Hello,

We run field crews who map flood plains and forests by laser. We need a fixed-wing survey drone with its own launch catapult, because the crews work far from any runway. We expect to order 40 sets a year.

The aircraft must carry up to 5 kg. Usually that is our scanner, with a small mapping camera that looks straight down. The scanner weighs 3.5 kg, measures 369 x 117 x 183 mm, runs on 24 V and has four M4 threads in its top, 180 x 70 mm apart. It must see 100° across the flight path and 20° along it. We survey at about 17 m/s and want 2.5 hours aloft. Our chargers serve 43.2 V lithium-ion packs, and the aircraft's total draw should stay within 2 kW.

It has to leave from a clearing 6.5 m long and 4.5 m wide, and land on its belly on grass. Gusts may load it to 4 g. If the drive or the control fails, it must come down at no more than 7 m/s.

Our flight permit ends at 30 kg at take-off. Aircraft and catapult together should weigh 48 kg. Two people carry everything from a van, so no piece may be longer than 1.7 m once taken apart. They have hand tools and a cordless drill with them.

We aim at a price under 15,000 euros a set, without scanner and camera. The maker is a small metal and plastics workshop. It can't laminate fibre composites, and its powder printer takes nothing longer than 400 mm.

Please tell us openly where a target can't be reached.

Kind regards,
Head of field operations

---

**What the clearing and the load demand**

I size for 26 kg at take-off: about 25 kg with scanner and camera, and 1 kg more to reach the full 5 kg of payload. At 4 g the wing lifts 26 x 9.81 x 4 = 1,020 N. The launch must end well above stalling speed inside a 6.5 m clearing.

**Getting 26 kg into the air**

1. *Throw length.* Two rubber cords pull 1,700 N at release and 1,000 N after 3.4 m: 1,350 x 3.4 = 4.6 kJ. With a 7 kg carriage that gives about 16.4 m/s. Half the throw would need 2.7 kN on average, or 8 g. This one peaks at 1,700 N / 33 kg = 51.5 m/s², or 5.3 g. Compressed air would add a tank and a compressor to carry.

2. *Rail.* Aluminium box section, 90 x 140 x 2.5 mm, in three lengths of 1,464 mm, sloping 7°. The cords return inside it, so it needs no second frame.

3. *Tensioning.* The rope's third layer on the drum lies at a radius of 26 mm: 1,700 N x 0.026 = 44 N m. A self-locking 50:1 worm brings that to 0.9 N m before friction. The crew's drill turns it, because the price leaves no room for a winch motor.

4. *Release.* The cords pull 2 mm above the hook's pivot and hold it shut until a lanyard lifts it past centre. A safety pin blocks it during loading.

5. *Stopping the carriage.* It keeps about 1 kJ. A sprung shoe on a steel strip gives 1,100 N, and the cords, now pulling backward, give 1,050 N. That stops it in 0.47 m, ahead of the rubber buffers. From then on only the shoe holds it against the cords, with 5% to spare, so a ratchet on the rail must keep it from running back until the winch has slackened them.

6. *Wheels in the rail.* A cord sheave carries up to 3,400 N on two 6002 bearings. A bearing can't be pressed on safely inside a box, so it goes onto a sleeve at the bench. A 12 mm axle then slips through walls and sleeve.

**A wing that fits the van**

7. *Three pieces.* The span is 3.76 m. Two halves of 1.88 m would break the 1.7 m limit. The centre is 1.26 m long and each outer panel about 1.44 m with its joiner.

8. *Area.* About 1.36 m². At a lift coefficient of 1.5 with flaps, 26 kg stalls at 14.3 m/s, so the launch gives 1.15 times that.

9. *Spars.* Carbon tubes, bought. With even lift, the worst place is the 20 x 17 mm outer tube just beyond the joiner: 130 N m / 375 mm³ = 347 MPa. The 32 x 28 mm centre tube sees 317 MPa. Aluminium links hand the bending from outer tube to joiner.

10. *Skins.* Formed ASA sheet over 3 mm plywood ribs. Printed, each centre skin would need four pieces. Injection tools would be spread over only 40 sets a year, and one-sided forming tools suit the price better. Nose strips and rear webs close each skin pair into a box against twist.

11. *Seat.* Two hooks on the spar take pins in two fuselage beams. Two dowels and one M6 thumb screw hold the pitch.

**Nose, tail and belly**

12. *Propeller in the nose.* Behind the tail, the 0.48 kg motor would move the centre of gravity 0.48 x 1.9 m / 25 = 36 mm aft, 9% of the root chord. Open blades reach 248 mm from the shaft and the belly lies 202 mm below it, so the blades fold for landing.

13. *Drive.* The propeller takes 2.35 N m at 6,000 rpm and pulls 50 N at 17 m/s. The motor gives 2.5 N m peak and 1.4 N m continuous. Level flight at a glide ratio of 12 needs about 21 N.

14. *V-tail.* Two panels, each with one servo, do the work of three.

15. *Control surfaces.* One servo each, 0.8 N m continuous and 2 N m peak. A flap at 17 m/s needs 180 Pa x 0.05 m² x 55 mm = 0.5 N m, or up to 0.4 N m at the servo. An aileron at that speed needs 180 Pa x 0.08 m² x 49 mm = 0.7 N m, or 0.4 N m at the servo.

16. *Landing.* Nylon skids slide on the grass. Two foam keels under the battery crush and take some 100 J, by estimate: 26 kg sinking at 2.8 m/s.

17. *Rescue.* A bought parachute, rated 30 kg at 6 m/s, pulls on the wing beams through an aramid bridle. It pushes off a hatch held by a tongue and a magnet.

**How each family is made**

- Fuselage sides, rear guard and wing skins: thermoformed ASA. The deck falls 1.5° to each side, which gives the halves their draft.
- Cowl, hatches, saddles, tail cone and root, servo frames: printed PA12. Cone and tail root together would be 578 mm long, so they are split.
- Frames, trays, ribs, webs: laser-cut plywood, except the printed ribs at the wing's kink and the aluminium tray under the scanner's buffers. The trays tab into the frames.
- Cradles, bearers, wing beams: aluminium sheet, cut and folded.
- Rail and foot: box section, sawn and milled.
- Wheels: turned acetal. Axles, sleeves and launch lugs: turned stainless steel.
- Ailerons and ruddervators: routed cedar on aramid fabric hinges.
- Inner flaps, 452 mm: sawn from a profile. Outer flaps, 312 mm: printed.
- Bought: motor, speed controller, servos, battery, tubes, bearings, worm gearbox, parachute, sensors.

**Leads that come apart with the airframe**

The motor's power runs along the right wall and its throttle signal along the left, both held on trays and frames. Keyed, latching plugs sit at the wing seat, both wing joints, the tail cone and each tail panel. A loop key outside, under the right wing, cuts the motor while the avionics stay on. The motor leads have slack, so the nose can be drawn off.

**Assembly and service**

1. Bond frames and trays, fit boards and harness, then close the sides round them.
2. Thread ribs onto the spars, bond the lower skin, fit servos and leads, close with the upper skin.
3. Hang the control surfaces and fit their pushrods.
4. Hang the scanner on four rubber buffers from below and screw on its cover.
5. In the field: put the legs on the front rail, join the three lengths, slide on the carriage, add the foot, drive in stakes and pegs, reeve the cords.
6. Latch the carriage, seat the aircraft, tension the cords, arm last.

The battery lifts out through the front hatch. Servos lie under taped covers.

**Check against the brief**

- 40 sets a year: not shown; the workshop's hours per set must first be added up. The flap profile, 36 m a year, will probably have to be ordered for several years at once.
- Payload 5 kg: to be tested at 5.3 g, with the tray on its four buffers and foam at the scanner's ends.
- Scanner view: missed by about 1° across. The pane's seat is 78 mm to each side, 66.5 mm below the mirror's axis, which gives 99°. The seat must open to 80 mm each side, under a wider pane: 80 / 66.5 is the tangent of 50.3°. The view itself takes 79.3 mm, so the beam's width and the scanner's sway on its buffers must still be checked. The 20° along is met if the mirror sits above the pane's middle; please send me its position before the seat is redrawn.
- Scanner's fit: met at rest; the bay is 380 mm long, the tray's four holes lie 180 x 70 mm apart, and the power board supplies 24 V. The scanner hangs only 4 mm above the pane, so the buffers' stretch in a hard landing has to be calculated.
- Camera: it looks straight down through a 50 mm port; whether that clears the 35 mm lens's full view isn't shown and must be drawn out.
- 17 m/s: to be tested; the propeller's 50 N are more than twice the estimated drag.
- Hand tools and one drill: met; the field joints use knobs, toggles, thumb screws and hex-socket screws.
- 2.5 hours: probably missed, to be tested. The 1.35 kWh pack allows 540 W on average. At 21 N of thrust and an assumed drive efficiency of 70%, flying takes 510 W, and payload and electronics some 90 W more, which gives about 2.2 hours. The target needs a glide ratio of about 14. The pack must therefore get 5.8 Ah cells of the same size: 12 x 7 x 5.8 Ah x 3.6 V = 1.75 kWh, or 2.5 hours at 600 W with 0.25 kWh left for reserve and a worse glide.
- 43.2 V: met, 12 cells x 3.6 V. 2 kW: met; 33 A x 50.4 V = 1.66 kW for the motor and roughly 0.1 kW for the rest.
- Clearing: the set fits, at 5.7 x 3.8 m; the launch speed, reckoned without losses in cords and wheels, and the climb over the clearing's edge are to be tested. The spare thrust, (50 - 21) N on 255 N of weight, lifts it only some 11 m in 100 m, too little for trees close ahead: how high is the growth on your launch side?
- Belly landing: to be tested.
- 4 g: to be tested on the outer spar first.
- 7 m/s descent: the canister is rated for it; the hatch's release and the opening are to be tested. That landing brings some 470 J, more than the keels take, so expect belly damage, and perhaps a damaged scanner. Can you accept that, or must the keels grow?
- 30 kg at take-off: met by estimate, 26 kg.
- 48 kg for the set: missed, at about 56 kg. I estimate 25 kg of aircraft, 28 kg of launcher and some 3 kg of cord. Plastic skins and the ribs behind them weigh more than laminate. I see no cheap way to lose 8 kg: can your crews work with 56 kg?
- 1.7 m: met; the longest is the rear rail with the splices for the foot's knee, 1.57 m.
- Workshop: met; the carbon tubes are bought, and the longest printed part, a longeron, takes 380 of the printer's 400 mm.
- Price: not costed; parts, hours and tools must be summed against the 15,000 euros before release. The drill-driven winch, the forming tools and one centre rib used fourteen times serve it.
- The catapult must never be fired empty: the brake is sized for the carriage after it has thrown an aircraft. A sprung bolt must therefore block the hook until a seated aircraft pushes it aside. Only to latch the empty carriage, with the cords slack, does a hand draw it.

**A catapult that can still hurt its crew**

The model that follows still lacks the hook's bolt, the carriage's ratchet, the wider pane seat and the 5.8 Ah cells. Bolt and ratchet hold up its release; seat and cells must be in before the first survey.

design.py (build123d, millimetres) builds the pieces and their assembly, and ends with product, the parts list, where each made piece names the folder of its shop programs. Its other words: bodies: what moves as one, the first standing still; joins: how the copies of a body hold; joints: a tree, each at 0 in the pose drawn; stops: copies that meet at the end of a range; loops: pins that close a linkage; couples: gears, screws, belts and cables; followers: pushed along until they touch; springs: their two ends; cables: drawn only; order: each copy with the way it comes from, and how far; show: about six seconds of the product at work; beside: lies by the product; yearly: how many are made in a year; spec: the ratings, loads, sizes and flows of such a product; drives: what moves each axis; tools: tool points with their payload; balances: it walks, flies, swims or balances; unit: two parts of one bought reducer or screw; harnesses: wires and cables with their ends, holds and runs, cut to length; tolerances: datums, sizes and fits that matter, by piece. Part 1 of 5:

FILE: design.py
"""Fixed-wing laser survey drone, latched on its catapult.

Pieces are drawn in the aircraft's frame: X aft from the spinner's tip, Y along the right wing, Z up from the thrust line.
The rail is parallel to X; AIR pitches the whole onto the ground.
"""
import functools
import math
from bisect import bisect
from collections import namedtuple

from build123d import *


PITCH = 7
AIR = Pos(0, 0, 845) * Rot(0, PITCH, 0)
BOND, SKIN_BOND = 0.1, 0.18  # glue lines; the second on the free side of a formed skin
TRIM = SKIN_BOND / 2  # by which a formed skin's edge stops short of its seam
EDGE_BREAK = (0.1, 0.4)  # inside the rear edge of a straight and of a tapered skin

# ---- Fuselage: x, half width, bottom, top, fullness above, fullness below
HULL = (
    (50, 26, -19, 27, 2, 2), (66, 33, -34, 33, 2, 2), (120, 54, -84, 52, 2.6, 2.3), (175, 70, -123, 67, 3.3, 2.7),
    (230, 82, -151, 77, 4, 3), (303, 93, -176, 84, 4.8, 3.4), (380, 99, -191, 87, 5.4, 3.8), (524, 103, -200, 89, 6, 4.3),
    (700, 104, -202, 90, 6, 4.5), (1040, 104, -202, 90, 6, 4.5), (1150, 102, -197, 90, 6, 4.1), (1222, 99, -186, 90, 6, 3.7),
    (1300, 94, -167, 90, 5.8, 3.4), (1456, 80, -121, 90, 5, 2.9), (1700, 52, -46, 87, 3.6, 2.4), (1970, 21, 39, 77, 2.2, 2.1))
SADDLE = (
    (584, 30, 36, 84, 3, 3), (610, 64, 22, 98, 3, 3), (640, 84, 2, 118, 3.2, 3.2), (680, 95, -26, 146, 3.6, 3.6), (720, 96, -36, 156, 4, 4),
    (1000, 96, -10, 130, 5, 5), (1080, 96, 11, 109, 6, 6), (1130, 95, 18, 102, 6, 6), (1160, 90, 32, 88, 6, 6))
CROWN = 1.5  # the deck falls to both sides, which gives the halves their draft
SHELL = 1.2
LINING = SHELL + SKIN_BOND  # depth under the outer face of all that is bonded inside
LIP, LAP = 3.0, 10  # depth of a lap's inner face, and its length
NOSE_X, FIREWALL_X = 66, 69
BAY = (650, 1054)  # payload cover
TAIL_JOINT, TAIL_SEAM, TAIL_END, LENGTH = 1456, 1600, 1958, 2000  # the seam lets the cone fit the printer
BELLY_Z = -138
COWL_EDGE = ((244, 120), (292, -122, 60), (385, -131))
BELLY_EDGE = ((385, -131), (500, BELLY_Z, 1500), (1190, BELLY_Z, 1200), (TAIL_JOINT, -100))
FRONT_HATCH = (272, 566, 62)  # from, to, half width
REAR_HATCH = (1166, 1338, 68)
WING_HATCH = (660, 1040, 70)  # under the wing
HATCH_R, HATCH_GAP, HATCH_RIB_PITCH = 22, 0.6, 58
MAGNET, MAGNET_IN, MAGNET_FACE = (10, 3), 10, -4.6  # a pair holds each hatch with 20 N, which the parachute overcomes
SADDLE_SEAM = 830
SCAN_SLOT = (686, 770, 84)  # from, to, half width: clears the 100 by 20 degree view
SCAN_PANE, SCAN_PANE_AT = (62, 162, 2), (715, 0, -184)  # 18 mm up from the belly
VENT_D, SKID_T, GUARD_LAP, KEEL_T, KEEL_Y = 10, 3, 8, 20, 22
CAMERA_X, CAMERA_PORT, CAMERA_PANE, PANE_SEAL = 1110, 50, (60, 2), 1
RANGER_X, RANGER_PORT = 1368, 25
KEY_HOLE = 9  # under each screw of camera and parachute
LUG = (572, -90)
LATCH_X, LATCH_Z, TOP_LATCH_X = 1440, 5, 1392
ANTENNA_X, WING_SCREW_X = 1134, 1020
NOSE_COVER = (112, 166, 24)

# ---- Inside the fuselage
PLY = 4
FRAME_X = {"nose": 244, "keel": 610, "wing": 672, "bay": 1056, "chute": 1152, "tail": 1349}
FLOOR_Z, DECK_Z, CHUTE_Z, SHELF_Z = -82, 22, -70, -96  # undersides
BATTERY, BATTERY_X, STRAP_X = (250, 110, 122), 420, (350, 490)
SCANNER, SCANNER_X = (369, 117, 183), 866
DAMPER, DAMPER_THREAD = 15, 5
TRAY_T = 2
TRAY_Z = DECK_Z - DAMPER - TRAY_T
DAMPERS = [(x, y) for x in (730, 984) for y in (-60, 60)]
SCANNER_SCREWS = [(x, y) for x in (760, 940) for y in (-35, 35)]
SNUBBER = (100, 28, 5)

# ---- Nose drive
PROP_X, BLADE_PIN_R, BLADE_FOLD, BLADE_LENGTH = 50, 33, 28, 215
SHAFT_D, SHAFT_TIP, MOTOR_PCD = 8, 33, 30
YOKE_T, YOKE_W, FORK = 12, 18, 8.2

# ---- Wing and tail. A foil is two Bezier curves from the nose, each running on straight to the trailing edge.
Foil = namedtuple("Foil", "upper lower edge")
WING_FOIL = Foil(((0, 0), (0, 0.045), (0.14, 0.105), (0.42, 0.114), (0.66, 0.068)), ((0, 0), (0, -0.02), (0.04, -0.03), (0.12, -0.0304), (0.25, -0.0263)), 0.0025)
TAIL_FOIL = Foil(((0, 0), (0, 0.038), (0.14, 0.058), (0.42, 0.056), (0.62, 0.038)), ((0, 0), (0, -0.038), (0.14, -0.058), (0.42, -0.056), (0.62, -0.038)), 0.004)
# Root and tip values of span station, leading edge and chord; where the skin ends below and above; its thickness
Panel = namedtuple("Panel", "foil y nose chord ends skin")
CHORD, WING_JOINT, WING_KINK, WING_END, FLAP_ROOT = 400, 630, 945, 1780, 175
WING = Pos(680, 0, 128) * Rot(0, 3, 0)
CENTRE = Panel(WING_FOIL, (-WING_JOINT, WING_JOINT), (0, 0), (CHORD, CHORD), (0.71, 0.83), 1.1)
MIDDLE = CENTRE._replace(y=(WING_JOINT, WING_KINK))
OUTER = Panel(WING_FOIL, (WING_KINK + 4, WING_END), (0, 0), (CHORD, 274), (0.71, 0.71), 1.1)
DIHEDRAL = Pos(0, WING_KINK, 0) * Rot(3.7, 0, 0) * Pos(0, -WING_KINK, 0)
FIN = Panel(TAIL_FOIL, (82, 700), (1660, 1795), (292, 158), (0.7, 0.7), 1.1)
TAIL_DIHEDRAL, TAIL_Z = 32, 44
TAIL = Pos(0, 0, TAIL_Z) * Rot(TAIL_DIHEDRAL, 0, 0)
# Tip caps: distance beyond the panel, set-back of the nose, chord, rise, thickness factor
WING_TIP = ((0, 0, 274, 0, 1), (25, 2, 268, 0, 1), (50, 9, 257, 0, 0.97), (75, 22, 240, 1, 0.88), (100, 50, 208, 2, 0.55))
FIN_TIP = ((0, 0, 158, 0, 1), (10, 4, 153, 0, 0.95), (20, 13, 140, 0, 0.78), (30, 36, 104, 0, 0.35))
RIB_T = 3  # ribs, webs, spars and joiners
FLAP_HINGES = {"inner": (205, 400, 593), "outer": (664, 915)}
BRACKET_T, BRACKET_OFFSET, BRACKET_TONGUE = 4, 3.8, (261, 279, 16)  # from the middle of the lever; the tongue's ends and top
ARM_INSET = 11  # from a servo's arm to the edge of its frame
BY_BRACKET, BY_SERVO = (BRACKET_T + RIB_T) / 2 + BOND, ARM_INSET + RIB_T / 2 + BOND  # a rib stands beside each flap hinge
CENTRE_RIBS = (37.5, 120, FLAP_HINGES["inner"][0] - BRACKET_OFFSET - BY_BRACKET, 285, FLAP_HINGES["inner"][1] + BY_SERVO,
               FLAP_HINGES["inner"][2] - BRACKET_OFFSET - BY_BRACKET, WING_JOINT - RIB_T / 2)
MIDDLE_RIBS = (WING_JOINT + RIB_T / 2, FLAP_HINGES["outer"][0] - BY_SERVO, 800, FLAP_HINGES["outer"][1] + BRACKET_OFFSET - BY_BRACKET)
OUTER_RIBS = (1085, 1230, 1365, 1500, 1640, WING_END - RIB_T / 2)
NOSE_STRIP, STRIP_WALL = 14, 0.8  # its reach from the leading edge; it and the rear web close the skins into a box
RIB_NOSE, NOSE_BEAD = NOSE_STRIP + 0.6, 0.5  # where the ribs begin; room for the bead of glue behind the skins' seam
STRINGERS = {CENTRE: (0.45, 0.71), MIDDLE: (0.45, 0.71), OUTER: (0.45,)}  # along the upper skin's curve
STRINGER_H, STRINGER_BOND = 6, (0.08, SKIN_BOND)  # its glue line under a straight and under a tapered skin
FIN_RIBS = (FIN.y[0] + RIB_T / 2, 330, 590)
SPAR, SPAR_D, JOINER_D, JOINER_Y = (128, 13), 32, 27.9, (440, 810)
OUTER_SPAR, OUTER_SPAR_D = ((88, WING_JOINT + 1, 6), (88, WING_END - 2, 60)), 20
FIN_SPAR_X, FIN_SPAR_D, FIN_SPAR_Y, FIN_DOWEL_X = 1820, 12, (26, 600), 1715
CABLE_HOLE, CABLE_WAY, FIN_CABLE_HOLE = (179, 13), (58, 26), (1772, 0)  # the way passes a mated pair of plugs
TONGUE, TONGUE_SCREW = (14, 34, 4), 17  # width, reach, thickness; the lock screw's distance from the joint
WING_TONGUE, FIN_TONGUE = (254, 10), (1845, 0)
WING_DOWEL_Y, BOOM_POINTS = 24, ((50, 4), (225, 7.5))
SPAR_LUG_T, WING_PIN_Z, WING_PIN_D = 6, 92, 8  # two hooks on the spar take the fuselage's pins
SPAR_LUG_Y = CENTRE_RIBS[0] + (RIB_T + SPAR_LUG_T) / 2 + BOND
PITOT_Y, PITOT_TAIL, PITOT_NIPPLES = 1105, 44, [(0, 1.9, 0), (0, -1.9, 0)]
SURFACE_GAP, HINGE_TAPE, TAPE_T, HINGE_BEVEL = 1.5, 20, 0.3, 30
FLAP_PIVOT = (293, -56)
SERVO, SERVO_AXIS, SERVO_LUG, LUG_T = (36, 32, 15), 9, 22, 3  # case; output and lugs from its middle
LINK_OFFSET = 4.5  # from the middle of an arm or horn to the middle of its ball link

# ---- Launcher
RAIL_W, RAIL_H, RAIL_WALL, RAIL_R = 90, 140, 2.5, 3
RAIL_TOP, RAIL_REAR, RAIL_LENGTH = -362, 906, 1464
RAIL_MID, RAIL_FRONT = RAIL_TOP - RAIL_H / 2, RAIL_REAR - 3 * RAIL_LENGTH
WINDOW_H, WINDOW_R, SLOT_W = 94, 42, 44
RAIL_WINDOWS = (  # middle and length, rear length first
    [(-361 + 329 * k, 277) for k in range(4)],
    [(-1830 + 360 * k, 303) for k in range(4)],
    [(-3192, 260), (-2552, 326), (-2212, 246)])
SPLICE, SPLICE_SCREWS = (90, 133, 6), (28, 35)  # plate; its screws along and across, from the middle
SPLICE_BORE, RAIL_PLAY = 6.1, 1.2  # close holes line up the three lengths, cut from one bar; the rollers' play takes its tolerance
HEAD_SLITS, HEAD_SLIT_W = [(x, RAIL_MID + dz, length) for x in (-3395, -2990) for dz, length in ((-48, 22), (0, 54), (48, 22))] + [(-2886, -437, 44), (-2886, -480, 22)], 5
SHEAVE, SHEAVE_D, REAR_SHEAVE_D, CORD_SLOT, FRONT_SLOT = (-2790, -397), 90, 104, (-2924, -2730, -31, 31), (-2995, 100)
SLACK_CORD_D, CORD_D = 25, 15  # at rest, and drawn out
BRAKE_SHEAVE = (SHEAVE[0] - SHEAVE_D - 6, SHEAVE[1])  # past it the cords pull backward
REAR_SHEAVE, ROPE_RETURN, ROPE_KEEPER, ROPE_GUIDE = (795, RAIL_MID), (-2362, -471), (870, -471), (1050, -458)
RAIL_AXLES = [SHEAVE, BRAKE_SHEAVE, REAR_SHEAVE, ROPE_RETURN, ROPE_KEEPER, ROPE_GUIDE]
KNEE_X, FOOT_ANGLE, SHOE_AT, SOLE_T = 1156, 48, 296, 4
FOOT = Pos(KNEE_X, 0, RAIL_TOP) * Rot(0, FOOT_ANGLE, 0)  # X runs down the foot's back
WINCH_AT, WORM_OFFSET, WINCH_RATIO, WINCH_SHAFT = (200, -RAIL_H / 2), 40, 50, 18
KNEE_KNOBS, SHOE_KNOB = [(990, -392), (990, -472)], (322, -78)
HEAD_T, YOKE_PLATE, YOKE_BEND_Z, LEG_RAKE, LEG_SPREAD = 8, 5, -462, 5.5, 46.5
LEG_D, LEG_WALL, LEG_UPPER, LEG_COLLAR = 35, 2, 630, 590
ROLLER_D, SPOOL_D, ROPE_ROLLER_D = 44, 56, 42
CHEEK_Y, CHEEK_T, CRADLE_Y, CRADLE_BENDS = 53, 3, 111, (-314, -254)
POST_X, POST, BEARER_X = (650, 962), (25, 20), (760, 965)
POST_HOLES = [(x, RAIL_MID + k * 36) for x in POST_X for k in (-1.5, -0.5, 0.5, 1.5)]
SPOOL_Z = (RAIL_TOP + SPOOL_D / 2, RAIL_TOP - RAIL_H - SPOOL_D / 2 - RAIL_PLAY)
CORD_BAR, CATCH_BAR, AXLE_D, SPACER_D = (612, -335), (1004, -329), 15, 20
BEARING_D, BEARING_W, BEARING_RACE = 32, 9, 20.4  # bearing 6002: two in each wheel, and one on which the hook rolls off
AXLE_BORE, WASHER = AXLE_D + 0.1, (18, 6.4, 1.6)
RAIL_AXLE_D = 12
RAIL_AXLE_BORE = RAIL_AXLE_D + 0.1
GUIDE_X, GUIDE_Z = (700, 912), (RAIL_TOP - 12, RAIL_TOP - RAIL_H + 12)
HOOK_PIVOT, HOOK_OPEN, HOOK_SPRING_X, SAFETY_PIN = (1062, -331), 21.1, 1098, (1132, -331.2)
BUFFER = (25, 30)
CORD_PULL = 1700
# The carriage, 7 kg with 1 kJ, then runs its shoe onto a strip under the rail. The shoe's 1100 N of friction and the cords' 1050 N stop it
# in 0.47 m of the 0.6 m before the buffers, and the shoe holds it against the cords until a hand pushes it back. Never fired empty
BRAKE_X, BRAKE_D, BRAKE_LINING, BRAKE_HEAD, BRAKE_LIFT, BRAKE_STROKE = 712, 40, 3, 4, 2, 3.5
BRAKE_STRIP, BRAKE_RAMP = (-3390, -2760, 40, 6), (64, 4)  # from, to, width, thickness; length and rise
BRAKE_SPRING, BRAKE_BRIDGE = (40, 20.4, 16.3), (40, 20)  # eight discs, 21.2 high when free: 2000 N at rest, 2600 N on the strip
TRAVEL = POST_X[0] - POST[0] / 2 - (RAIL_FRONT + BUFFER[1])


# ======== Shared features
CUT, KEEP = Mode.SUBTRACT, Mode.INTERSECT
X, Y, Z = Vector(1, 0, 0), Vector(0, 1, 0), Vector(0, 0, 1)
SIDES = (1, -1)


def sin(a):
    return math.sin(math.radians(a))


def cos(a):
    return math.cos(math.radians(a))


def tan(a):
    return math.tan(math.radians(a))


def point(place, *xyz):
    return (place * Pos(*xyz)).position


def heading(place, way):
    return point(place, Vector(way)) - place.position


def aim(at, way, x=None):
    """The place whose Z points that way."""
    return Plane(Vector(at), x_dir=x, z_dir=Vector(way)).location


def handed(place, side):
    """The place of a right-hand piece (side 1), or of its mirror image on the left."""
    p = Plane(place)
    flip = lambda v: Vector(v.X, side * v.Y, v.Z)
    return Plane(flip(p.origin), flip(p.x_dir), flip(p.z_dir)).location


def both(*places, flip=Pos()):
    """Those places on the right, then on the left; flip turns a piece that isn't its own mirror image about XZ."""
    return [*places, *(handed(place, -1) * flip for place in places)]


def mirrored(right):
    with BuildPart() as left:
        mirror(right, about=Plane.XZ)
    return left.part


def block(x0, x1, y0, y1, z0, z1):
    return Solid.make_box(abs(x1 - x0), abs(y1 - y0), abs(z1 - z0), Plane((min(x0, x1), min(y0, y1), min(z0, z1))))


def rod(at, way, d, start, end):
    way = Vector(way).normalized()
    return Solid.make_cylinder(d / 2, end - start, Plane(Vector(at) + way * start, z_dir=way))


def outline(*corners):
    """A face through corners (x, y), or (x, y, radius) where one is rounded."""
    if sum(a[0] * b[1] - a[1] * b[0] for a, b in zip(corners, corners[1:] + corners[:1])) < 0:
        corners = corners[::-1]
    face = Face(Wire.make_polygon([c[:2] for c in corners]))
    for x, y, r in (c for c in corners if len(c) > 2):
        face = face.fillet_2d(r, [face.vertices().sort_by_distance((x, y, 0))[0]])
    return face


def rounded(x0, x1, y0, y1, r):
    return outline((x0, y0, r), (x1, y0, r), (x1, y1, r), (x0, y1, r))


def symmetric(half):
    """An outline from the corners of its right half."""
    return outline(*half, *[(-c[0], *c[1:]) for c in half[::-1]])


def along_x(face, x0, x1):
    """A face drawn in (y, z), extruded."""
    return Solid.extrude(Plane.YZ.offset(x0) * face, X * (x1 - x0))


def along_y(face, y0=-200, y1=200):
    """A face drawn in (x, z), extruded."""
    return Solid.extrude(Plane.XZ.offset(-y0) * face, Y * (y1 - y0))


def along_z(face, z0, z1):
    return Solid.extrude(Plane.XY.offset(z0) * face, Z * (z1 - z0))


def turned(*profile):
    """A profile (radius, z) revolved about Z."""
    return Solid.revolve(Plane.XZ * outline(*profile), 360, Axis.Z)


COARSE = {3: 0.5, 4: 0.7, 5: 0.8, 6: 1.0, 8: 1.25}


def tapped_hole(d, depth):
    """A blind thread down from z = 0, with its tapping drill's run-out and point."""
    core, floor = (d - COARSE[d]) / 2, -depth - 3 * COARSE[d]
    return turned((0, 1), (d / 2, 1), (d / 2, -depth), (core, -depth), (core, floor), (0, floor - core / tan(59)))


def holes(d, spots):
    """Round holes in the sketch at hand."""
    for x, y in spots:
        add(Face(Wire.make_circle(d / 2, Plane((x, y, 0)))), mode=CUT)


def folded(line, t, r):
    """The section of sheet t thick whose middle runs along line, with inside radius r at each bend."""
    p = [Vector(*c) for c in line]
    ways = [(b - a).normalized() for a, b in zip(p, p[1:])]
    faces = []
    for side in SIDES:
        normals = [Z.cross(w) * side for w in ways]
        face = [tuple(p[0] + normals[0] * t / 2)[:2]]
        for c, a, b, u, v in zip(p[1:], normals, normals[1:], ways, ways[1:]):
            q = c + (a + b) * (t / 2 / (1 + a.dot(b)))
            face.append((q.X, q.Y, r if u.cross(v).Z * side > 0 else r + t))
        faces.append(face + [tuple(p[-1] + normals[-1] * t / 2)[:2]])
    return outline(*faces[0], *faces[1][::-1])


def tube(d, bore, length):
    with BuildPart() as piece:
        with BuildSketch():
            Circle(d / 2)
            Circle(bore / 2, mode=CUT)
        extrude(amount=length)
    return piece.part


# ======== Fuselage surface
@functools.cache
def row_at(rows, x):
    """The row at x, on curves that pass through all rows and never overshoot them."""
    k = min(max(bisect([r[0] for r in rows], x) - 1, 0), len(rows) - 2)
    rates = [[(v - u) / (b[0] - a[0]) for u, v in zip(a, b)] for a, b in zip(rows, rows[1:])]
    slopes = [rates[0], *([2 * p * q / (p + q) if p * q > 0 else 0 for p, q in zip(a, b)] for a, b in zip(rates, rates[1:])), rates[-1]]
    h = rows[k + 1][0] - rows[k][0]
    t = (x - rows[k][0]) / h
    return [(1 + 2 * t) * (1 - t) ** 2 * a + t * (1 - t) ** 2 * h * p + t * t * (3 - 2 * t) * b + t * t * (t - 1) * h * q
            for a, b, p, q in zip(rows[k], rows[k + 1], slopes[k], slopes[k + 1])]


def hull_point(x, angle, rows=HULL):
    """On the outer face; angle runs from the right side (0) over the top (90)."""
    _, half, z0, z1, above, below = row_at(rows, x)
    n = above if sin(angle) > 0 else below
    r = (abs(cos(angle)) ** n + abs(sin(angle)) ** n) ** (-1 / n)
    y, rise = half * r * cos(angle), r * sin(angle)
    return Vector(x, y, (z0 + z1) / 2 + ((z1 - z0) / 2 - abs(y) * tan(CROWN) * (rise > 0)) * rise)


def hull_normal(x, angle, rows=HULL):
    around = hull_point(x, angle + 0.1, rows) - hull_point(x, angle - 0.1, rows)
    return around.cross(hull_point(x + 0.5, angle, rows) - hull_point(x - 0.5, angle, rows)).normalized()


def on_hull(x, angle, rows=HULL):
    """A place on the outer face: Z outward, X aft."""
    n = hull_normal(x, angle, rows)
    return aim(hull_point(x, angle, rows), n, X - n * n.X)


def hull_ring(x, depth, rows=HULL, count=48):
    points = []
    for angle in (360 * (k - 1) / count for k in range(count)):
        n = hull_normal(x, angle, rows)
        points.append(hull_point(x, angle, rows) - Vector(0, n.Y, n.Z) * (depth / (1 - n.X ** 2)))
    return Wire([Edge.make_spline(points, periodic=True, parameters=list(range(count + 1)))])


@functools.cache
def hull_wall(*profile, rows=HULL):
    """A wall all round the body. Its profile is a closed run of (x, depth), each step along x or in depth."""
    faces = []
    for (x0, d0), (x1, d1) in zip(profile, profile[1:] + profile[:1]):
        if x0 == x1:
            faces.append(Face(hull_ring(x0, min(d0, d1), rows), [hull_ring(x0, max(d0, d1), rows)]))
        else:
            faces += hull(min(x0, x1), max(x0, x1), d0, rows).faces().filter_by(GeomType.BSPLINE)
    return Solid(Shell(faces))


def even_wall(x0, x1, outer=0, inner=SHELL, rows=HULL):
    return hull_wall((x0, outer), (x1, outer), (x1, inner), (x0, inner), rows=rows)


@functools.cache
def hull(x0, x1, depth=0, rows=HULL):
    """The solid body between two stations, that deep under the outer face."""
    steps = max(round((x1 - x0) / (45 if rows is HULL and x0 > 200 else 18)), 4)
    return Solid.make_loft([hull_ring(x0 + (x1 - x0) * k / steps, depth, rows) for k in range(steps + 1)])


def hatch_opening(hatch, grow=0):
    x0, x1, half = hatch
    return along_z(rounded(x0 - grow, x1 + grow, -half - grow, half + grow, HATCH_R + grow), 40, 120)


def hatch_ends(hatch):
    """The edge with the tongue, then the one with the magnet, which lies far from the compass. X points out of the opening."""
    return [on_hull(hatch[0], 90) * Rot(0, 0, 180), on_hull(hatch[1], 90)][::1 if hatch is FRONT_HATCH else -1]


def magnet_face(hatch):
    return hatch_ends(hatch)[1] * Pos(-MAGNET_IN, 0, MAGNET_FACE)


def below_belly_edge(lift=0):
    return along_y(outline((372, -220), *[(c[0], c[1] + lift, *c[2:]) for c in BELLY_EDGE], (TAIL_JOINT + 20, -97 + lift), (TAIL_JOINT + 20, -220)))


LATCH_ANGLE = math.degrees(math.atan2(LATCH_Z - hull_point(LATCH_X, 0).Z, hull_point(LATCH_X, 90).Z - hull_point(LATCH_X, 0).Z))
TAIL_LATCHES = [on_hull(LATCH_X, LATCH_ANGLE), on_hull(LATCH_X, 180 - LATCH_ANGLE), on_hull(TOP_LATCH_X, 90)]
LATCH_HOLES, LATCH_SEATS, LATCH_SLEEVE = (10, 10, 6), (4, 4, 3.4), 3  # in the skin; depths of the inserts and of the sleeves
ANTENNA_AT = Pos(ANTENNA_X, 0, 104)
COWL_SCREWS = [on_hull(256, 20), on_hull(368, -55)]  # the nose comes off with the motor
COWL_BRIDGES = {"chin": on_hull(112, 232), "cheek": on_hull(185, 222)}  # for the ties of the motor's leads
SIDE_VENTS = [(735, -36, 6), (940, -36, 6), (590, -57, 4), (1022, -33, 4), (1026, 61, 4)]  # x, z, diameter
COVER_VENTS = [on_hull(x, -42) for x in (1000, 1018, 1036)]  # the scanner's air leaves here, clear of the ground
ARMING_AT, ARMING_D = on_hull(900, 35), 26  # under the right wing, out of the propeller's reach
FIREWALL_KEYS = (0, 120, 240)


# ======== Fuselage shells
def make_nose_cowl():
    end = COWL_EDGE[-1][0] + 15
    with BuildPart() as cowl:
        add(even_wall(NOSE_X, end))
        add(hull(NOSE_X, FIREWALL_X + 6, SHELL / 2))
        add(along_x(rounded(-22, 22, -122, -80, 10), 134, 186))  # chin scoop, for the motor's and controller's air
        add(along_y(outline((149, -84), (186, -84), (134, -31), (98, -31)), -16, 16))  # its duct blows all of it on the motor
        add(along_y(outline((40, 120), *COWL_EDGE, (372, -220), (40, -220))), mode=KEEP)
        add(along_x(rounded(-20.5, 20.5, -120.5, -81.5, 8.5), 134, 184.5), mode=CUT)
        add(along_y(outline((152.2, -85), (184.5, -85), (130.9, -30), (99.2, -30)), -14.5, 14.5), mode=CUT)
        add(rod((0, 0, -118), X, 4, 180, 187), mode=CUT)
        add(rod((0, 0, 0), X, 60.2, FIREWALL_X, 90), mode=CUT)  # firewall seat, with keys that take the torque
        add([Rot(a, 0, 0) * block(FIREWALL_X - 1, FIREWALL_X + 5, -2, 2, 27.2, 31) for a in FIREWALL_KEYS])
        add(rod((0, 0, 0), X, 50, 60, 90), mode=CUT)
        x0, x1, half = NOSE_COVER
        add(along_z(rounded(x0 + 6, x1 - 6, 6 - half, half - 6, 4), 30, 100), mode=CUT)
        add(along_z(rounded(262, 278, -30, 30, 7), -200, -140), mode=CUT)  # lets the warm air and the rain out
        add([screw * rod((0, 0, 0), Z, 4.5, -4, 2) for screw in both(*COWL_SCREWS)], mode=CUT)
        add([bridge * along_y(symmetric([(2.5, -3.5), (2.5, -0.6), (6, -0.6), (5, -5.5, 1)]), -2, 2) for bridge in COWL_BRIDGES.values()])
    return cowl.part


def make_cowl_ring():  # ties the sides to the nose frame and seats the cowl
    x0, low = FRAME_X["nose"] + PLY + BOND, FLOOR_Z + PLY + 2
    with BuildPart() as ring:
        add(even_wall(x0, 310, LINING + BOND, LINING + 2))
        add(along_y(outline((240, 120), (COWL_EDGE[0][0] + 9, 120), (COWL_EDGE[1][0], low), (240, low))), mode=KEEP)
        add([screw * rod((0, 0, 0), Z, 11, -10, -2.5) for screw in both(COWL_SCREWS[0])])
        add([screw * rod((0, 0, 0), Z, 5, -11, 0) for screw in both(COWL_SCREWS[0])], mode=CUT)
    return ring.part


def make_nose_cover():
    x0, x1, half = NOSE_COVER
    with BuildPart() as cover:
        add(even_wall(x0 - 5, x1 + 5, -0.9, -BOND))
        add(along_z(rounded(x0, x1, -half, half, 5), 30, 100), mode=KEEP)
    return cover.part


@functools.cache
def fuselage_half():
    with BuildPart() as side:
        add(even_wall(235, TAIL_JOINT - TRIM))
        add(along_y(outline(*COWL_EDGE, *BELLY_EDGE[1:], (TAIL_JOINT + 20, -97), (TAIL_JOINT + 20, 120)), TRIM, 200), mode=KEEP)
        for hatch in (FRONT_HATCH, WING_HATCH, REAR_HATCH):
            add(hatch_opening(hatch), mode=CUT)
        add(rod((LUG[0], 0, LUG[1]), Y, 13, 80, 120), mode=CUT)
        for x, z, d in SIDE_VENTS:
            add(rod((x, 0, z), Y, d, 80, 120), mode=CUT)
        for latch, d in zip(TAIL_LATCHES[::2], LATCH_HOLES[::2]):
            add(latch * rod((0, 0, 0), Z, d, -5, 5), mode=CUT)
        add(rod((ANTENNA_X, 0, 0), Z, 16, 80, 100), mode=CUT)
    return side.part


def make_right_side():
    with BuildPart() as side:
        add(fuselage_half())
        add(ARMING_AT * rod((0, 0, 0), Z, ARMING_D + 1, -5, 5), mode=CUT)
    return side.part


def make_left_side():
    return mirrored(fuselage_half())


def make_front_guard():
    with BuildPart() as guard:
        add(even_wall(360, BAY[0], 0, LINING))
        add(below_belly_edge(), mode=KEEP)
        for screw in both(COWL_SCREWS[1]):  # tabs under the cowl
            add(hull(340, 420, LINING) & screw * block(-8, 8, -8, 8, -4.5, 0))
            add(screw * along_y(outline((6, -2.4), (17, -2.4), (17, -1.4), (34, -1.6), (34, -4), (6, -4)), -7, 7))
            add(screw * rod((0, 0, 0), Z, 11, -10, -3))
            add(screw * rod((0, 0, 0), Z, 5, -11, 0), mode=CUT)
    return guard.part


def make_front_skid():
    with BuildPart() as skid:
        add(even_wall(360, BAY[0], -SKID_T, -BOND))
        add(along_y(outline((386, -180), (BAY[0] - 4, -180), (BAY[0] - 4, -210), (416, -210))), mode=KEEP)
    return skid.part


def make_rear_skid():  # where a flared landing first touches
    with BuildPart() as skid:
        add(even_wall(BAY[1], TAIL_JOINT - TRIM, -SKID_T, -BOND))
        add(along_z(rounded(1140, 1280, -55, 55, 15), -220, -150), mode=KEEP)
        add([rod((x, y, 0), Z, KEY_HOLE, -220, -130) for x, y in CHUTE_SCREWS], mode=CUT)
    return skid.part


def guard_lap(x0, x1, depth):
    """A strip bonded behind the seam of a side and a guard."""
    with BuildPart() as lap:
        add(even_wall(x0, x1, depth, depth + 1.6))
        add(below_belly_edge(GUARD_LAP) & block(x0 - 1, x1 + 1, 30, 120, -200, 0), mode=KEEP)
        add(below_belly_edge(-GUARD_LAP), mode=CUT)
    return lap.part


@functools.cache
def make_right_front_lap():
    return guard_lap(392, FRAME_X["wing"] - 1, LINING + BOND)


def make_left_front_lap():
    return mirrored(make_right_front_lap())


@functools.cache
def make_right_rear_lap():
    return guard_lap(1090, 1422, LINING)


def make_left_rear_lap():
    return mirrored(make_right_rear_lap())


def scan_slot():
    x0, x1, half = SCAN_SLOT
    return rounded(x0, x1, -half, half, 9)


def make_window_frame():  # holds the scanner's pane; its ramp sheds soil, and its heel takes the cradle's front pad
    (x0, x1, half), (length, width, t), (x, _, z) = SCAN_SLOT, SCAN_PANE, SCAN_PANE_AT
    sill, belly, edge = z - 2, hull_point(x, 270).Z + LINING, x + length / 2 - 3
    with BuildPart() as window:
        add(hull(x0 - 16, x1 + 30, LINING))
        add(block(x0 - 6, x1 + 20, -half - 1, half + 1, -210, z + t + 0.5), mode=KEEP)
        add(along_y(outline((x0, sill), (edge, sill), (x1, belly + 1), (x1, -210), (x0, -210))), mode=CUT)
        add(hull(x0 - 12, x1 + 26, LINING + 2) & along_y(outline((edge + 6, -170), (edge + 6, sill), (x1 + 2, belly + 3), (x1 + 17, belly + 3), (x1 + 17, -170)), -70, 70), mode=CUT)
        with BuildSketch(Plane((x, 0, sill))):
            RectangleRounded(length - 6, width - 6, 5)
        extrude(amount=10, mode=CUT)
        with BuildSketch(Plane(SCAN_PANE_AT)):
            RectangleRounded(length + 0.4, width + 0.4, 4)
        extrude(amount=10, mode=CUT)
    return window.part


def make_payload_cover():
    with BuildPart() as cover:
        add(even_wall(BAY[0] + HATCH_GAP, BAY[1] - HATCH_GAP))
        split(bisect_by=Plane.XY.offset(BELLY_Z - HATCH_GAP), keep=Keep.BOTTOM)
        add([along_z(scan_slot(), -220, -150), *(vent * rod((0, 0, 0), Z, VENT_D, -4, 2) for vent in both(*COVER_VENTS))], mode=CUT)
        add([screw * rod((0, 0, 0), Z, 4.5, -4, 2) for screw in both(*COVER_SCREWS)], mode=CUT)
    return cover.part


def make_rear_guard():
    with BuildPart() as guard:
        add(even_wall(BAY[1], TAIL_JOINT - TRIM))
        add(below_belly_edge(), mode=KEEP)
        add(rod((CAMERA_X, 0, 0), Z, CAMERA_PORT, -220, -170), mode=CUT)
        add(rod((RANGER_X, 0, 0), Z, RANGER_PORT, -220, -130), mode=CUT)
        add([rod((x, y, 0), Z, KEY_HOLE, -220, -130) for x, y in CAMERA_SCREWS + CHUTE_SCREWS], mode=CUT)
    return guard.part


def hatch_lid(hatch):
    (tongue, catch), magnet, (d, t) = hatch_ends(hatch), magnet_face(hatch), MAGNET
    with BuildPart() as lid:
        add(even_wall(hatch[0] - 5, hatch[1] + 5, 0, LINING - BOND / 2))
        add(hatch_opening(hatch, -HATCH_GAP), mode=KEEP)
        for x in range(hatch[0] + HATCH_RIB_PITCH, hatch[1] - 20, HATCH_RIB_PITCH):
            add(even_wall(x - 1, x + 1, SHELL / 2, 7) & hatch_opening(hatch, -6))
        add(tongue * along_y(outline((-10, -0.8), (-1.2, -0.8), (-1.2, -1.8), (4, -1.8), (4, -3.6), (-10, -3.6)), -10, 10))
        add(magnet * rod((0, 0, 0), Z, d + 4, 0, t + 0.8))
        add(magnet * rod((0, 0, 0), Z, d + 2 * BOND, -1, t + BOND), mode=CUT)
        add(catch * along_z(rounded(-5, 5, 12, 30, 3), -5, 1), mode=CUT)  # for a fingernail
        if hatch is FRONT_HATCH:
            add(rod((472, hatch[2] - 1, 0), Z, 7, 70, 100), mode=CUT)
    return lid.part


def hatch_coaming(hatch):
    """A ledge bonded under the opening's edge, which also straps the two sides together."""
    (tongue, catch), magnet, (d, t) = hatch_ends(hatch), magnet_face(hatch), MAGNET
    with BuildPart() as coaming:
        add(even_wall(hatch[0] - 15, hatch[1] + 15, LINING, LINING + 2))
        add(hatch_opening(hatch, 9), mode=KEEP)
        add(along_z(rounded(hatch[0] + 19, hatch[1] - 19, 4 - hatch[2], hatch[2] - 4, 5), 40, 120), mode=CUT)
        add([tongue * block(-18, 8, -13, 13, -6, -2.5), catch * block(-12, 2, 10, 32, -5.5, -2.8), magnet * rod((0, 0, 0), Z, d + 7.5, -t - 2, 2)])
        add([tongue * block(-16, 5, -10.4, 10.4, -4.3, 0), catch * block(-10, 0, 12, 30, -3.9, 0), magnet * rod((0, 0, 0), Z, d + 4.8, 0, 5)], mode=CUT)
        add(magnet * rod((0, 0, 0), Z, d + 2 * BOND, -t - BOND, 1), mode=CUT)
        if hatch is REAR_HATCH:  # ways for the parachute's bridle
            add([along_z(rounded(hatch[0] + 4, hatch[0] + 30, s * 50 - 8, s * 50 + 8, 4), 40, 120) for s in SIDES], mode=CUT)
    return coaming.part


def make_front_hatch():
    return hatch_lid(FRONT_HATCH)


def make_rear_hatch():
    return hatch_lid(REAR_HATCH)


def make_front_coaming():
    return hatch_coaming(FRONT_HATCH)


def make_rear_coaming():
    return hatch_coaming(REAR_HATCH)


def saddle(x0, x1):
    """The fairing between fuselage and wing."""
    with BuildPart() as fairing:
        add(even_wall(x0, x1, 0, 2, SADDLE))
        if x0 < WING_SCREW_X < x1:
            add(along_x(outline((-95, 66), (95, 66), (92, 102), (-92, 102)), WING_SCREW_X - 4, WING_SCREW_X + 4))
            add(block(WING_SCREW_X, ANTENNA_X - 13, -3, 3, 80, 101.5))
            add(hull(1066, 1108, 1, SADDLE) & block(1060, 1110, -100, 100, 101, 120))  # seat of the trailing edge
            add(rod((WING_SCREW_X, 0, 0), Z, 22, 80, 120))
            add(ANTENNA_AT * rod((0, 0, 0), Z, 32, -14, 0))
            add(ANTENNA_AT * turned((0, 5), (16.5, 5), (16.5, 0), (5.2, 0), (5.2, -5), (12, -5), (12, -15), (0, -15)), mode=CUT)
        add(hull(x0 - 5, x1 + 5, -BOND), mode=CUT)
        add(block(x0 - 5, x1 + 5, -120, 120, -60, 55), mode=CUT)
        add(WING * panel_body(CENTRE, -120, 120, -BOND, (1, 1)), mode=CUT)
        add(WING * block(40, CHORD + 44, -120, 120, -1.2, 80), mode=CUT)  # the wing slides in from behind
        if x0 < WING_SCREW_X < x1:  # the screw clamps this post onto the cross bar
            add(rod((WING_SCREW_X, 0, 0), Z, CROSS_BAR[0], CROSS_BAR_TOP, 95))
            add(rod((WING_SCREW_X, 0, 0), Z, 6.3, 70, 120), mode=CUT)
    return fairing.part


def make_front_saddle():
    return saddle(SADDLE[0][0], SADDLE_SEAM)


def make_rear_saddle():
    return saddle(SADDLE_SEAM, SADDLE[-1][0])


def make_tail_cone():
    """Its spigot enters the fuselage, where three screws hold it; a lap at its end takes the tail root."""
    spigot, tongue, step, lap = TAIL_JOINT - 30, TOP_LATCH_X - 12, TAIL_JOINT + 6, TAIL_SEAM - 5
    with BuildPart() as cone:
        extrude(Face(hull_ring(TAIL_JOINT, LINING + 0.2), [hull_ring(TAIL_JOINT, LIP + 0.5)]), amount=TAIL_JOINT - tongue + 1, dir=-X)
        add(along_z(outline((tongue, -16, 8), (spigot, -16), (spigot, -120), (1700, -120), (1700, 120), (spigot, 120), (spigot, 16), (tongue, 16, 8)), -200, 200), mode=KEEP)
        add(block(1300, spigot, -50, 50, -200, 50), mode=CUT)
        add(hull_wall((TAIL_JOINT, 0), (TAIL_SEAM, 0), (TAIL_SEAM, SHELL + BOND), (TAIL_SEAM + LAP, SHELL + BOND), (TAIL_SEAM + LAP, LIP), (lap, LIP), (lap, SHELL),
                      (step, SHELL), (step, LIP + 1), (TAIL_JOINT, LIP + 1)))
        add([latch * rod((0, 0, 0), Z, 12, -11, -seat) for latch, seat in zip(TAIL_LATCHES, LATCH_SEATS)])
        add([latch * rod((0, 0, 0), Z, 5, -12, 0) for latch in TAIL_LATCHES], mode=CUT)
    return cone.part


def make_tail_root():
    """The cone's end, with a stub for each tail panel: spar and dowel sockets, tongue slot and cable way."""
    root = FIN.y[0]
    stub = TAIL * panel_body(FIN, 18, root, 0, (1, 1)).cut(panel_body(FIN, 17, root - SHELL, SHELL, (0.9, 0.9)))
    with BuildPart() as sockets:
        add(rod((FIN_SPAR_X, 0, 0), Y, FIN_SPAR_D + 5, 8, root - 0.5))
        add(rod((FIN_DOWEL_X, 0, 0), Y, 11, root - 22, root - 0.5))
        add(block(FIN_TONGUE[0] - 10, FIN_TONGUE[0] + 10, root - 37, root - 0.5, -7, 7))
        add(rod((FIN_TONGUE[0], root - TONGUE_SCREW, 0), Z, 12, 0, FIN_LOCK_SEAT))
    with BuildPart() as bores:
        add(rod((FIN_SPAR_X, 0, 0), Y, FIN_SPAR_D + 0.2, FIN_SPAR_Y[0] - 1, root + 1))
        add(rod((FIN_DOWEL_X, 0, 0), Y, 6.2, root - 23, root + 1))
        add(Pos(FIN_TONGUE[0], root, 0) * tongue_slot())
        add(rod((FIN_CABLE_HOLE[0], 0, 0), Y, 20, root - 50, root + 1))
    with BuildPart() as tail:
        add(even_wall(TAIL_SEAM, TAIL_END))
        add(hull(TAIL_END - 2, TAIL_END, SHELL / 2))
        add(stub)
        add(stub.mirror(Plane.XZ))
        add(hull(FIN_SPAR_X - 1, FIN_SPAR_X + 1, SHELL / 2))  # web between the spar sockets
        add(rod((0, 0, 14), X, 26, FIN_SPAR_X - 2, FIN_SPAR_X + 2), mode=CUT)
        for shape, mode in ((sockets.part, Mode.ADD), (bores.part, CUT)):
            add(TAIL * shape, mode=mode)
            add((TAIL * shape).mirror(Plane.XZ), mode=mode)
        add(TAIL_LAMP * rod((0, 0, 0), Z, 3.6, -4, 1), mode=CUT)
    return tail.part


TAIL_LAMP = aim((TAIL_END, 0, 55), X)


def make_tail_lens():
    rows = (tuple(row_at(HULL, TAIL_END)), (1980, 19, 43, 76, 2.1, 2.1), (1993, 13, 50, 73, 2, 2), (LENGTH, 4, 57, 65, 2, 2))
    with BuildPart() as lens:
        add(Solid.make_loft([hull_ring(TAIL_END + (LENGTH - TAIL_END) * sin(11.25 * k * 0.9) / sin(81), 0, rows, 16) for k in range(9)]))
        add(hull(TAIL_END - 1, 1988, 2, rows), mode=CUT)
        add(TAIL_LAMP * turned((2.6, 1.2), (4, 1.2), (4, 31), (0, 31), (0, 9), (2.6, 9)))  # lamp socket and light guide
    return lens.part


def make_top_latch_plate():
    """The cup round a screw of the tail cone."""
    with BuildPart() as plate:
        with BuildSketch():
            RectangleRounded(30, 24, 9)
            Circle(2.2, mode=CUT)
        extrude(amount=3)
        chamfer(plate.faces().sort_by(Axis.Z)[-1].outer_wire().edges(), 1.2)
        add(rod((0, 0, 0), Z, 17, 1.5, 4), mode=CUT)
    return plate.part


def make_side_latch_plate():
    """Its sleeve bears on the cone's spigot, which is parallel where the fuselage widens."""
    with BuildPart() as plate:
        add(make_top_latch_plate())
        add(Pos(0, 0, -5) * tube(LATCH_HOLES[0] - 0.4, 4.4, 5))
        split(bisect_by=Plane((0, 0, -LATCH_SLEEVE), z_dir=heading(TAIL_LATCHES[0].inverse(), X).cross(Y)))
    return plate.part


# ======== Wing and tail surfaces
def station(panel, y):
    """Leading edge and chord at y."""
    t = (y - panel.y[0]) / (panel.y[1] - panel.y[0])
    nose, chord = (a + (b - a) * t for a, b in (panel.nose, panel.chord))
    return Vector(nose, y, 0), chord


def nose_point(panel, y, s, depth=0):
    """A point and its tangent on the curved part: s runs from -1 below, through 0 at the nose, to 1 above."""
    p = [Vector(u, 0, v) for u, v in (panel.foil.upper if s >= 0 else panel.foil.lower)]
    while len(p) > 2:
        p = [a + (b - a) * abs(s) for a, b in zip(p, p[1:])]
    way = (p[1] - p[0]).normalized() * (1 if s >= 0 else -1)
    nose, chord = station(panel, y)
    return nose + (p[0] + (p[1] - p[0]) * abs(s)) * chord + Y.cross(way) * depth, way


def aft_point(panel, y, u, side, depth=0):
    """A point on the straight part, at the fraction u of the chord, above (side 1) or below."""
    u0, v0 = (panel.foil.upper if side > 0 else panel.foil.lower)[-1]
    slope = (side * panel.foil.edge - v0) / (1 - u0)
    nose, chord = station(panel, y)
    return nose + Vector(u, 0, v0 + slope * (u - u0)) * chord - Vector(-slope, 0, 1).normalized() * side * depth


def aft_normal(panel, side):
    """Upward, square to the flat rear part of the upper or lower face."""
    a, b, c = (aft_point(panel, y, u, side) for y, u in ((panel.y[0], 0.7), (panel.y[0], 1), (panel.y[1], 1)))
    return (b - a).cross(c - a).normalized()


def contour(panel, y, depth, ends):
    points, ways = zip(*(nose_point(panel, y, k / 12, depth) for k in range(-12, 13)))
    low, high = aft_point(panel, y, ends[0], -1, depth), aft_point(panel, y, ends[1], 1, depth)
    curve = Edge.make_spline(list(points), parameters=list(range(25)))
    return [Edge.make_line(low, points[0]), curve, Edge.make_line(points[-1], high)], low, high


def section(panel, y, depth, ends):
    edges, low, high = contour(panel, y, depth, ends)
    return Wire([*edges, Edge.make_line(high, low)])


def panel_body(panel, y0, y1, depth, ends):
    return Solid.make_loft([section(panel, y, depth, ends) for y in (y0, y1)], True)


def room(panel, y0, y1):
    """What lies inside the skins and ahead of the rear web."""
    return panel_body(panel, y0, y1, panel.skin + SKIN_BOND, (panel.ends[0] - 4 / station(panel, y1)[1],) * 2)


def half_contour(panel, y, depth, face, end):
    """From the nose over the upper (face 1) or lower side to that fraction of the chord."""
    points, ways = zip(*(nose_point(panel, y, face * k / 12, depth) for k in range(13)))
    rear = aft_point(panel, y, end, face, depth)
    return [Edge.make_spline(list(points), parameters=list(range(13))), Edge.make_line(points[-1], rear)], points[0], rear


def hinge_frame(panel, y):
    """On the hinge line in the upper skin: Y along it, X aft, Z square to the chord."""
    a, b = (aft_point(panel, s, panel.ends[1] + SURFACE_GAP / 2 / station(panel, s)[1], 1) for s in (y, y + 100))
    way = (b - a).normalized()
    up = X.cross(way).normalized()
    return aim(a, up, way.cross(up))


# A linkage lies in the XZ plane of its frame, whose Y is the surface's hinge. Servo output as (x, z), the arm's angle, horn pin as (x, z);
# the cover's ends in x, its width and its height.
Linkage = namedtuple("Linkage", "panel frame output arm_angle horn cover width roof")
ARM = 24
FLAP_LINK = Linkage(CENTRE, Pos(FLAP_PIVOT[0], 0, FLAP_PIVOT[1]), (-52, 61), 20, (22, 32), (-107, -15), 84, 87)

AILERON_LINK = Linkage(OUTER, hinge_frame(OUTER, 1200), (-46, -16), 0, (0, -40), (-101, -9), 84, 8)
FIN_LINK = Linkage(FIN, hinge_frame(FIN, 262), (-95, -8), 0, (0, -32), (-135, -73), 78, 4.5)
INNER_FLAP_Y, OUTER_FLAP_Y = FLAP_HINGES["inner"][1], FLAP_HINGES["outer"][0]


def cover_prism(link, grow=0):
    return link.frame * along_z(rounded(link.cover[0] - grow, link.cover[1] + grow, ARM_INSET - link.width - grow, ARM_INSET + grow, 4 + grow), link.output[1] - 30, link.output[1] + 60)


def servo_hatch(link):
    """Routed square to the skin's flat rear part."""
    up, (x0, x1) = aft_normal(link.panel, 1), link.cover
    middle = point(link.frame, (x0 + x1) / 2, ARM_INSET - link.width / 2, link.roof)
    place = aim(middle, up, heading(link.frame, Y).cross(up))
    return place * along_z(rounded((x0 - x1) / 2 - 1.2, (x1 - x0) / 2 + 1.2, -link.width / 2 - 0.5, link.width / 2 + 0.5, 4.5), -15, 15)


def arm_slot(link):
    x, z = link.output
    up = aft_normal(link.panel, -1)
    return aim(point(link.frame, x, 0, z), up, heading(link.frame, Y).cross(up)) * along_z(rounded(-16, 16, -4.5, 4.5, 3.5), -16, 0)


def servo_openings(link, y=0, side=1):
    """The hatch in the upper skin, and the arm's slot in the lower."""
    return [Pos(0, y, 0) * (s if side > 0 else s.mirror(Plane.XZ)) for s in (servo_hatch(link), arm_slot(link))]


WING_DOWELS = [WING.inverse() * aim((WING.position.X, s * WING_DOWEL_Y, WING.position.Z), X) for s in SIDES]
PITOT_AT = aim(station(OUTER, PITOT_Y)[0], -X, Z)
BOOM_Y = WING_JOINT - RIB_T - 8


def under_wing(x, y, along, across, r=3.5):
    return aim(aft_point(CENTRE, y, x / CHORD, -1), aft_normal(CENTRE, -1), Y) * along_z(rounded(-across / 2, across / 2, -along / 2, along / 2, r), -5, 5)


def bracket_slots(panel):
    x0, x1, _ = BRACKET_TONGUE
    stations = {CENTRE: [s * (y - BRACKET_OFFSET) for y in FLAP_HINGES["inner"] for s in SIDES], MIDDLE: [y + BRACKET_OFFSET for y in FLAP_HINGES["outer"]]}
    return [under_wing((x0 + x1) / 2, y, x1 - x0 + 2, 8.5) for y in stations.get(panel, [])]


def skin_openings(panel, face, side):
    """Routed openings, and round holes as (place, diameter)."""
    servos = {CENTRE: [(FLAP_LINK, s * INNER_FLAP_Y, s) for s in SIDES], MIDDLE: [(FLAP_LINK, OUTER_FLAP_Y, -1)], OUTER: [(AILERON_LINK,)], FIN: [(FIN_LINK,)]}[panel]
    routed = [servo_openings(*servo)[face < 0] for servo in servos] + bracket_slots(panel) * (face < 0)
    drilled = [(PITOT_AT * Rot(180, 0, 0), 7)] * (panel == OUTER and side > 0)
    if panel == CENTRE:
        drilled += [(dowel, 7) for dowel in WING_DOWELS]
        if face > 0:
            drilled += [(aim((WING_TONGUE[0], s * (WING_JOINT - TONGUE_SCREW), 27), -Z), 13) for s in SIDES]
        else:
            routed += [under_wing(188, 0, 84, 56, 10), *(under_wing(SPAR[0] + 4, s * SPAR_LUG_Y, 36, 10) for s in SIDES)]  # for the wing's leads and hooks
            drilled += [(aim((x, s * BOOM_Y, -9), Z), 8) for x, _ in BOOM_POINTS for s in SIDES]  # for the lift booms
    return routed, drilled


def skin(panel, face, side=1):
    wires, end, broken = [], panel.ends[face > 0], EDGE_BREAK[panel.chord[0] > panel.chord[1]]
    for y in (panel.y[0] + TRIM, panel.y[1] - TRIM):
        outside, nose, rear = half_contour(panel, y, 0, face, end)
        inside, inner_nose, inner_rear = half_contour(panel, y, panel.skin, face, end - broken / station(panel, y)[1])
        edge = Wire.make_polygon([rear, aft_point(panel, y, end, face, panel.skin - broken), inner_rear], close=False).edges()
        wires.append(Wire([*outside, *edge, *inside, Edge.make_line(inner_nose, nose)]))
    routed, drilled = skin_openings(panel, face, side)
    with BuildPart() as sheet:
        add(Solid.make_loft(wires, True))
        split(bisect_by=Plane((0, 0, face * TRIM), z_dir=Z * face))
        add(routed + [at * rod((0, 0, 0), Z, d, -5, 5) for at, d in drilled], mode=CUT)
    return sheet.part if side > 0 else mirrored(sheet.part)


def make_centre_upper_skin():
    return skin(CENTRE, 1)


def make_centre_lower_skin():
    return skin(CENTRE, -1)


def make_right_middle_upper_skin():
    return skin(MIDDLE, 1)


def make_right_middle_lower_skin():
    return skin(MIDDLE, -1)


def make_left_middle_upper_skin():
    return skin(MIDDLE, 1, side=-1)


def make_left_middle_lower_skin():
    return skin(MIDDLE, -1, side=-1)


def make_right_outer_upper_skin():
    return skin(OUTER, 1)


def make_right_outer_lower_skin():
    return skin(OUTER, -1)


def make_left_outer_upper_skin():
    return skin(OUTER, 1, side=-1)


def make_left_outer_lower_skin():
    return skin(OUTER, -1, side=-1)


def make_right_fin_upper_skin():
    return skin(FIN, 1)


def make_right_fin_lower_skin():
    return skin(FIN, -1)


def make_left_fin_upper_skin():
    return skin(FIN, 1, side=-1)


def make_left_fin_lower_skin():
    return skin(FIN, -1, side=-1)


# ---- Tip caps
TIP_LAMP = aim((62, WING_END + WING_TIP[2][0] - SHELL, 7), Y)


def tip_body(panel, rows, depth=0):
    wires = []
    for beyond, back, chord, rise, thin in rows:
        foil = Foil(*([(u, v * thin) for u, v in half] for half in panel.foil[:2]), panel.foil.edge * panel.chord[1] / chord)
        tip = panel._replace(foil=foil, nose=(panel.nose[1] + back,) * 2, chord=(chord,) * 2)
        wires.append(Pos(0, 0, rise) * section(tip, panel.y[1] + beyond - depth, depth, (0.9, 0.9) if depth else (1, 1)))
    return Solid.make_loft(wires)


def wing_tip(lens):
    with BuildPart() as tip:
        add(tip_body(OUTER, WING_TIP))
        add(tip_body(OUTER, WING_TIP[:3], SHELL), mode=CUT)
        add(along_z(rounded(-40, 90, WING_END + 68, WING_END + 140, 10), 0, 120), mode=lens)
        add(TIP_LAMP * rod((0, 0, 0), Z, 5.2, -1, 26), mode=CUT)
    return tip.part


def make_right_wing_tip():
    return wing_tip(CUT)


def make_left_wing_tip():
    return mirrored(wing_tip(CUT))


def make_right_tip_lens():
    return wing_tip(KEEP)


def make_left_tip_lens():
    return mirrored(wing_tip(KEEP))


def make_fin_tip():
    with BuildPart() as tip:
        add(tip_body(FIN, FIN_TIP))
        add(along_y(rounded(FIN.nose[1] + 20, FIN.nose[1] + 95, -3.8, 3.8, 3), FIN.y[1] - 1, FIN.y[1] + 15), mode=CUT)
    return tip.part


# ---- Control surfaces
def wedge(panel):
    wires, top = [], aft_normal(panel, 1)
    for y in (panel.y[0] + 3, panel.y[1] - 4):
        chord = station(panel, y)[1]
        u = panel.ends[1] + SURFACE_GAP / chord
        depth = aft_point(panel, y, u, 1).Z - aft_point(panel, y, u, -1).Z
        corners = [aft_point(panel, y, *c) for c in ((u, 1), (1, 1), (1, -1), (u + depth * tan(HINGE_BEVEL) / chord, -1))]
        end = top.cross(corners[1] - corners[0])  # the ends are square to the top face
        wires.append(Wire.make_polygon([p - Y * ((p - corners[0]).dot(end) / end.Y) for p in corners]))
    with BuildPart() as surface:
        loft([Face(w) for w in wires], ruled=True)
    return surface.part


def make_right_aileron():
    return wedge(OUTER)


def make_left_aileron():
    return mirrored(wedge(OUTER))


def make_right_ruddervator():
    return wedge(FIN)


def make_left_ruddervator():
    return mirrored(wedge(FIN))


def wing_xz(x, side, depth=0):
    p = aft_point(CENTRE, 0, x / CHORD, side, depth)
    return p.X, p.Z


def flap(length):
    """A hollow profile whose nose lies under the upper skin's shroud."""
    shroud, nose, roof = CENTRE.ends[1] * CHORD, 289, 12.3
    with BuildPart() as profile:
        with BuildSketch(Plane.XZ):
            add(outline(wing_xz(CHORD, 1), wing_xz(shroud + 3, 1), (shroud - 3, roof), (nose, roof, 8), (*wing_xz(nose, -1), 6), wing_xz(CHORD, -1)))
            add(outline(wing_xz(394, 1, 1), wing_xz(shroud + 3, 1, 1), (shroud - 3, roof - 1), (nose + 1, roof - 1, 7), (*wing_xz(nose + 1, -1, 1), 5), wing_xz(394, -1, 1)), mode=CUT)
        extrude(amount=length / 2, both=True)
    return profile.part


def make_inner_flap():
    return flap(WING_JOINT - FLAP_ROOT - 2 * SURFACE_GAP)


def make_outer_flap():
    return flap(WING_KINK - WING_JOINT - 2 * SURFACE_GAP)


WING_SCREW_AT = Pos(WING_SCREW_X, 0, 126)


def make_centre_edge():
    """The fixed trailing edge between the flaps, through which the wing screw passes."""
    web, shroud = (u * CHORD + BOND for u in CENTRE.ends)
    under = CENTRE.skin + SKIN_BOND
    screw = WING.inverse() * WING_SCREW_AT
    with BuildPart() as edge:
        with BuildSketch(Plane.XZ):
            add(outline(wing_xz(CHORD, 1), wing_xz(shroud + 0.3, 1), wing_xz(shroud + 0.3, 1, under), wing_xz(web + 0.3, 1, under), (web, wing_xz(web, -1)[1]), wing_xz(CHORD, -1)))
            add(outline(wing_xz(384, 1, 1.2), wing_xz(shroud + 3, 1, 1.2), wing_xz(shroud + 2, 1, 2), wing_xz(web + 2, 1, 2), wing_xz(web + 2, -1, 1.2), wing_xz(384, -1, 1.2)), mode=CUT)
        extrude(amount=FLAP_ROOT, both=True)
        add(screw * rod((0, 0, 0), Z, 14, -18, 0))
        add(screw * rod((0, 0, 0), Z, 6.6, -25, 1), mode=CUT)
    return edge.part


def make_flap_bracket():
    """The fixed half of a flap's dropped hinge. Its tongue passes the skin, and is bonded to a rib or into the servo's frame."""
    (x, z), (x0, x1, top) = FLAP_PIVOT, BRACKET_TONGUE
    a, b = wing_xz(254, -1, -BOND), wing_xz(283, -1, -BOND)
    toe = wing_xz(258, -1, -BOND)
    with BuildPart() as bracket:
        with BuildSketch(Plane.XZ):
            add(outline(a, b, (x - 8, z + 24), (x + 7, z + 1, 4), (x + 1, z - 13, 4)))
            add(outline((x0, a[1] - 1), (x1, a[1] - 1), (x1, top, 2), (x0, top, 2)))
            holes(3.2, [FLAP_PIVOT])
        extrude(amount=BRACKET_T / 2, both=True)
        add(along_y(outline(toe, b, (b[0], b[1] - 2), (toe[0], toe[1] - 2)), -6, 6))
    return bracket.part


def make_flap_lever():
    """The moving half; the upper hole takes the pushrod."""
    x, z = FLAP_PIVOT
    a, b = wing_xz(304, -1, -BOND), wing_xz(334, -1, -BOND)
    with BuildPart() as lever:
        add(along_y(outline(a, b, (x + 2, z - 13, 4), (x - 7, z, 4), (x + 9, z + 24)), -1.5, 1.5))
        add(along_y(outline(a, b, (b[0], b[1] - 2), (a[0], a[1] - 2)), -8, 8))
        add(rod((x + FLAP_LINK.horn[0], 0, z + FLAP_LINK.horn[1]), Y, 11, -1.5, 1.5))
        for dx, dz in ((0, 0), FLAP_LINK.horn):
            add(rod((x + dx, 0, z + dz), Y, 3.2, -5, 5), mode=CUT)
    return lever.part


def tongue_slot():
    """Room for a panel's tongue and its lock screw; the joint is at y = 0."""
    w, reach, t = TONGUE
    return block(-w / 2 - 0.2, w / 2 + 0.2, -reach - 1, 1, -t / 2 - 0.2, t / 2).fuse(rod((0, -TONGUE_SCREW, 0), Z, 4.4, -8, 30))


# ======== Inside the wing and tail
SPAR_WAY = (Vector(OUTER_SPAR[1]) - Vector(OUTER_SPAR[0])).normalized()


def outer_spar_at(y, frame=Pos()):
    """Where the outer spar passes the station y of that frame."""
    start, way = point(frame.inverse(), *OUTER_SPAR[0]), heading(frame.inverse(), SPAR_WAY)
    p = start + way * ((y - start.Y) / way.Y)
    return p.X, p.Z
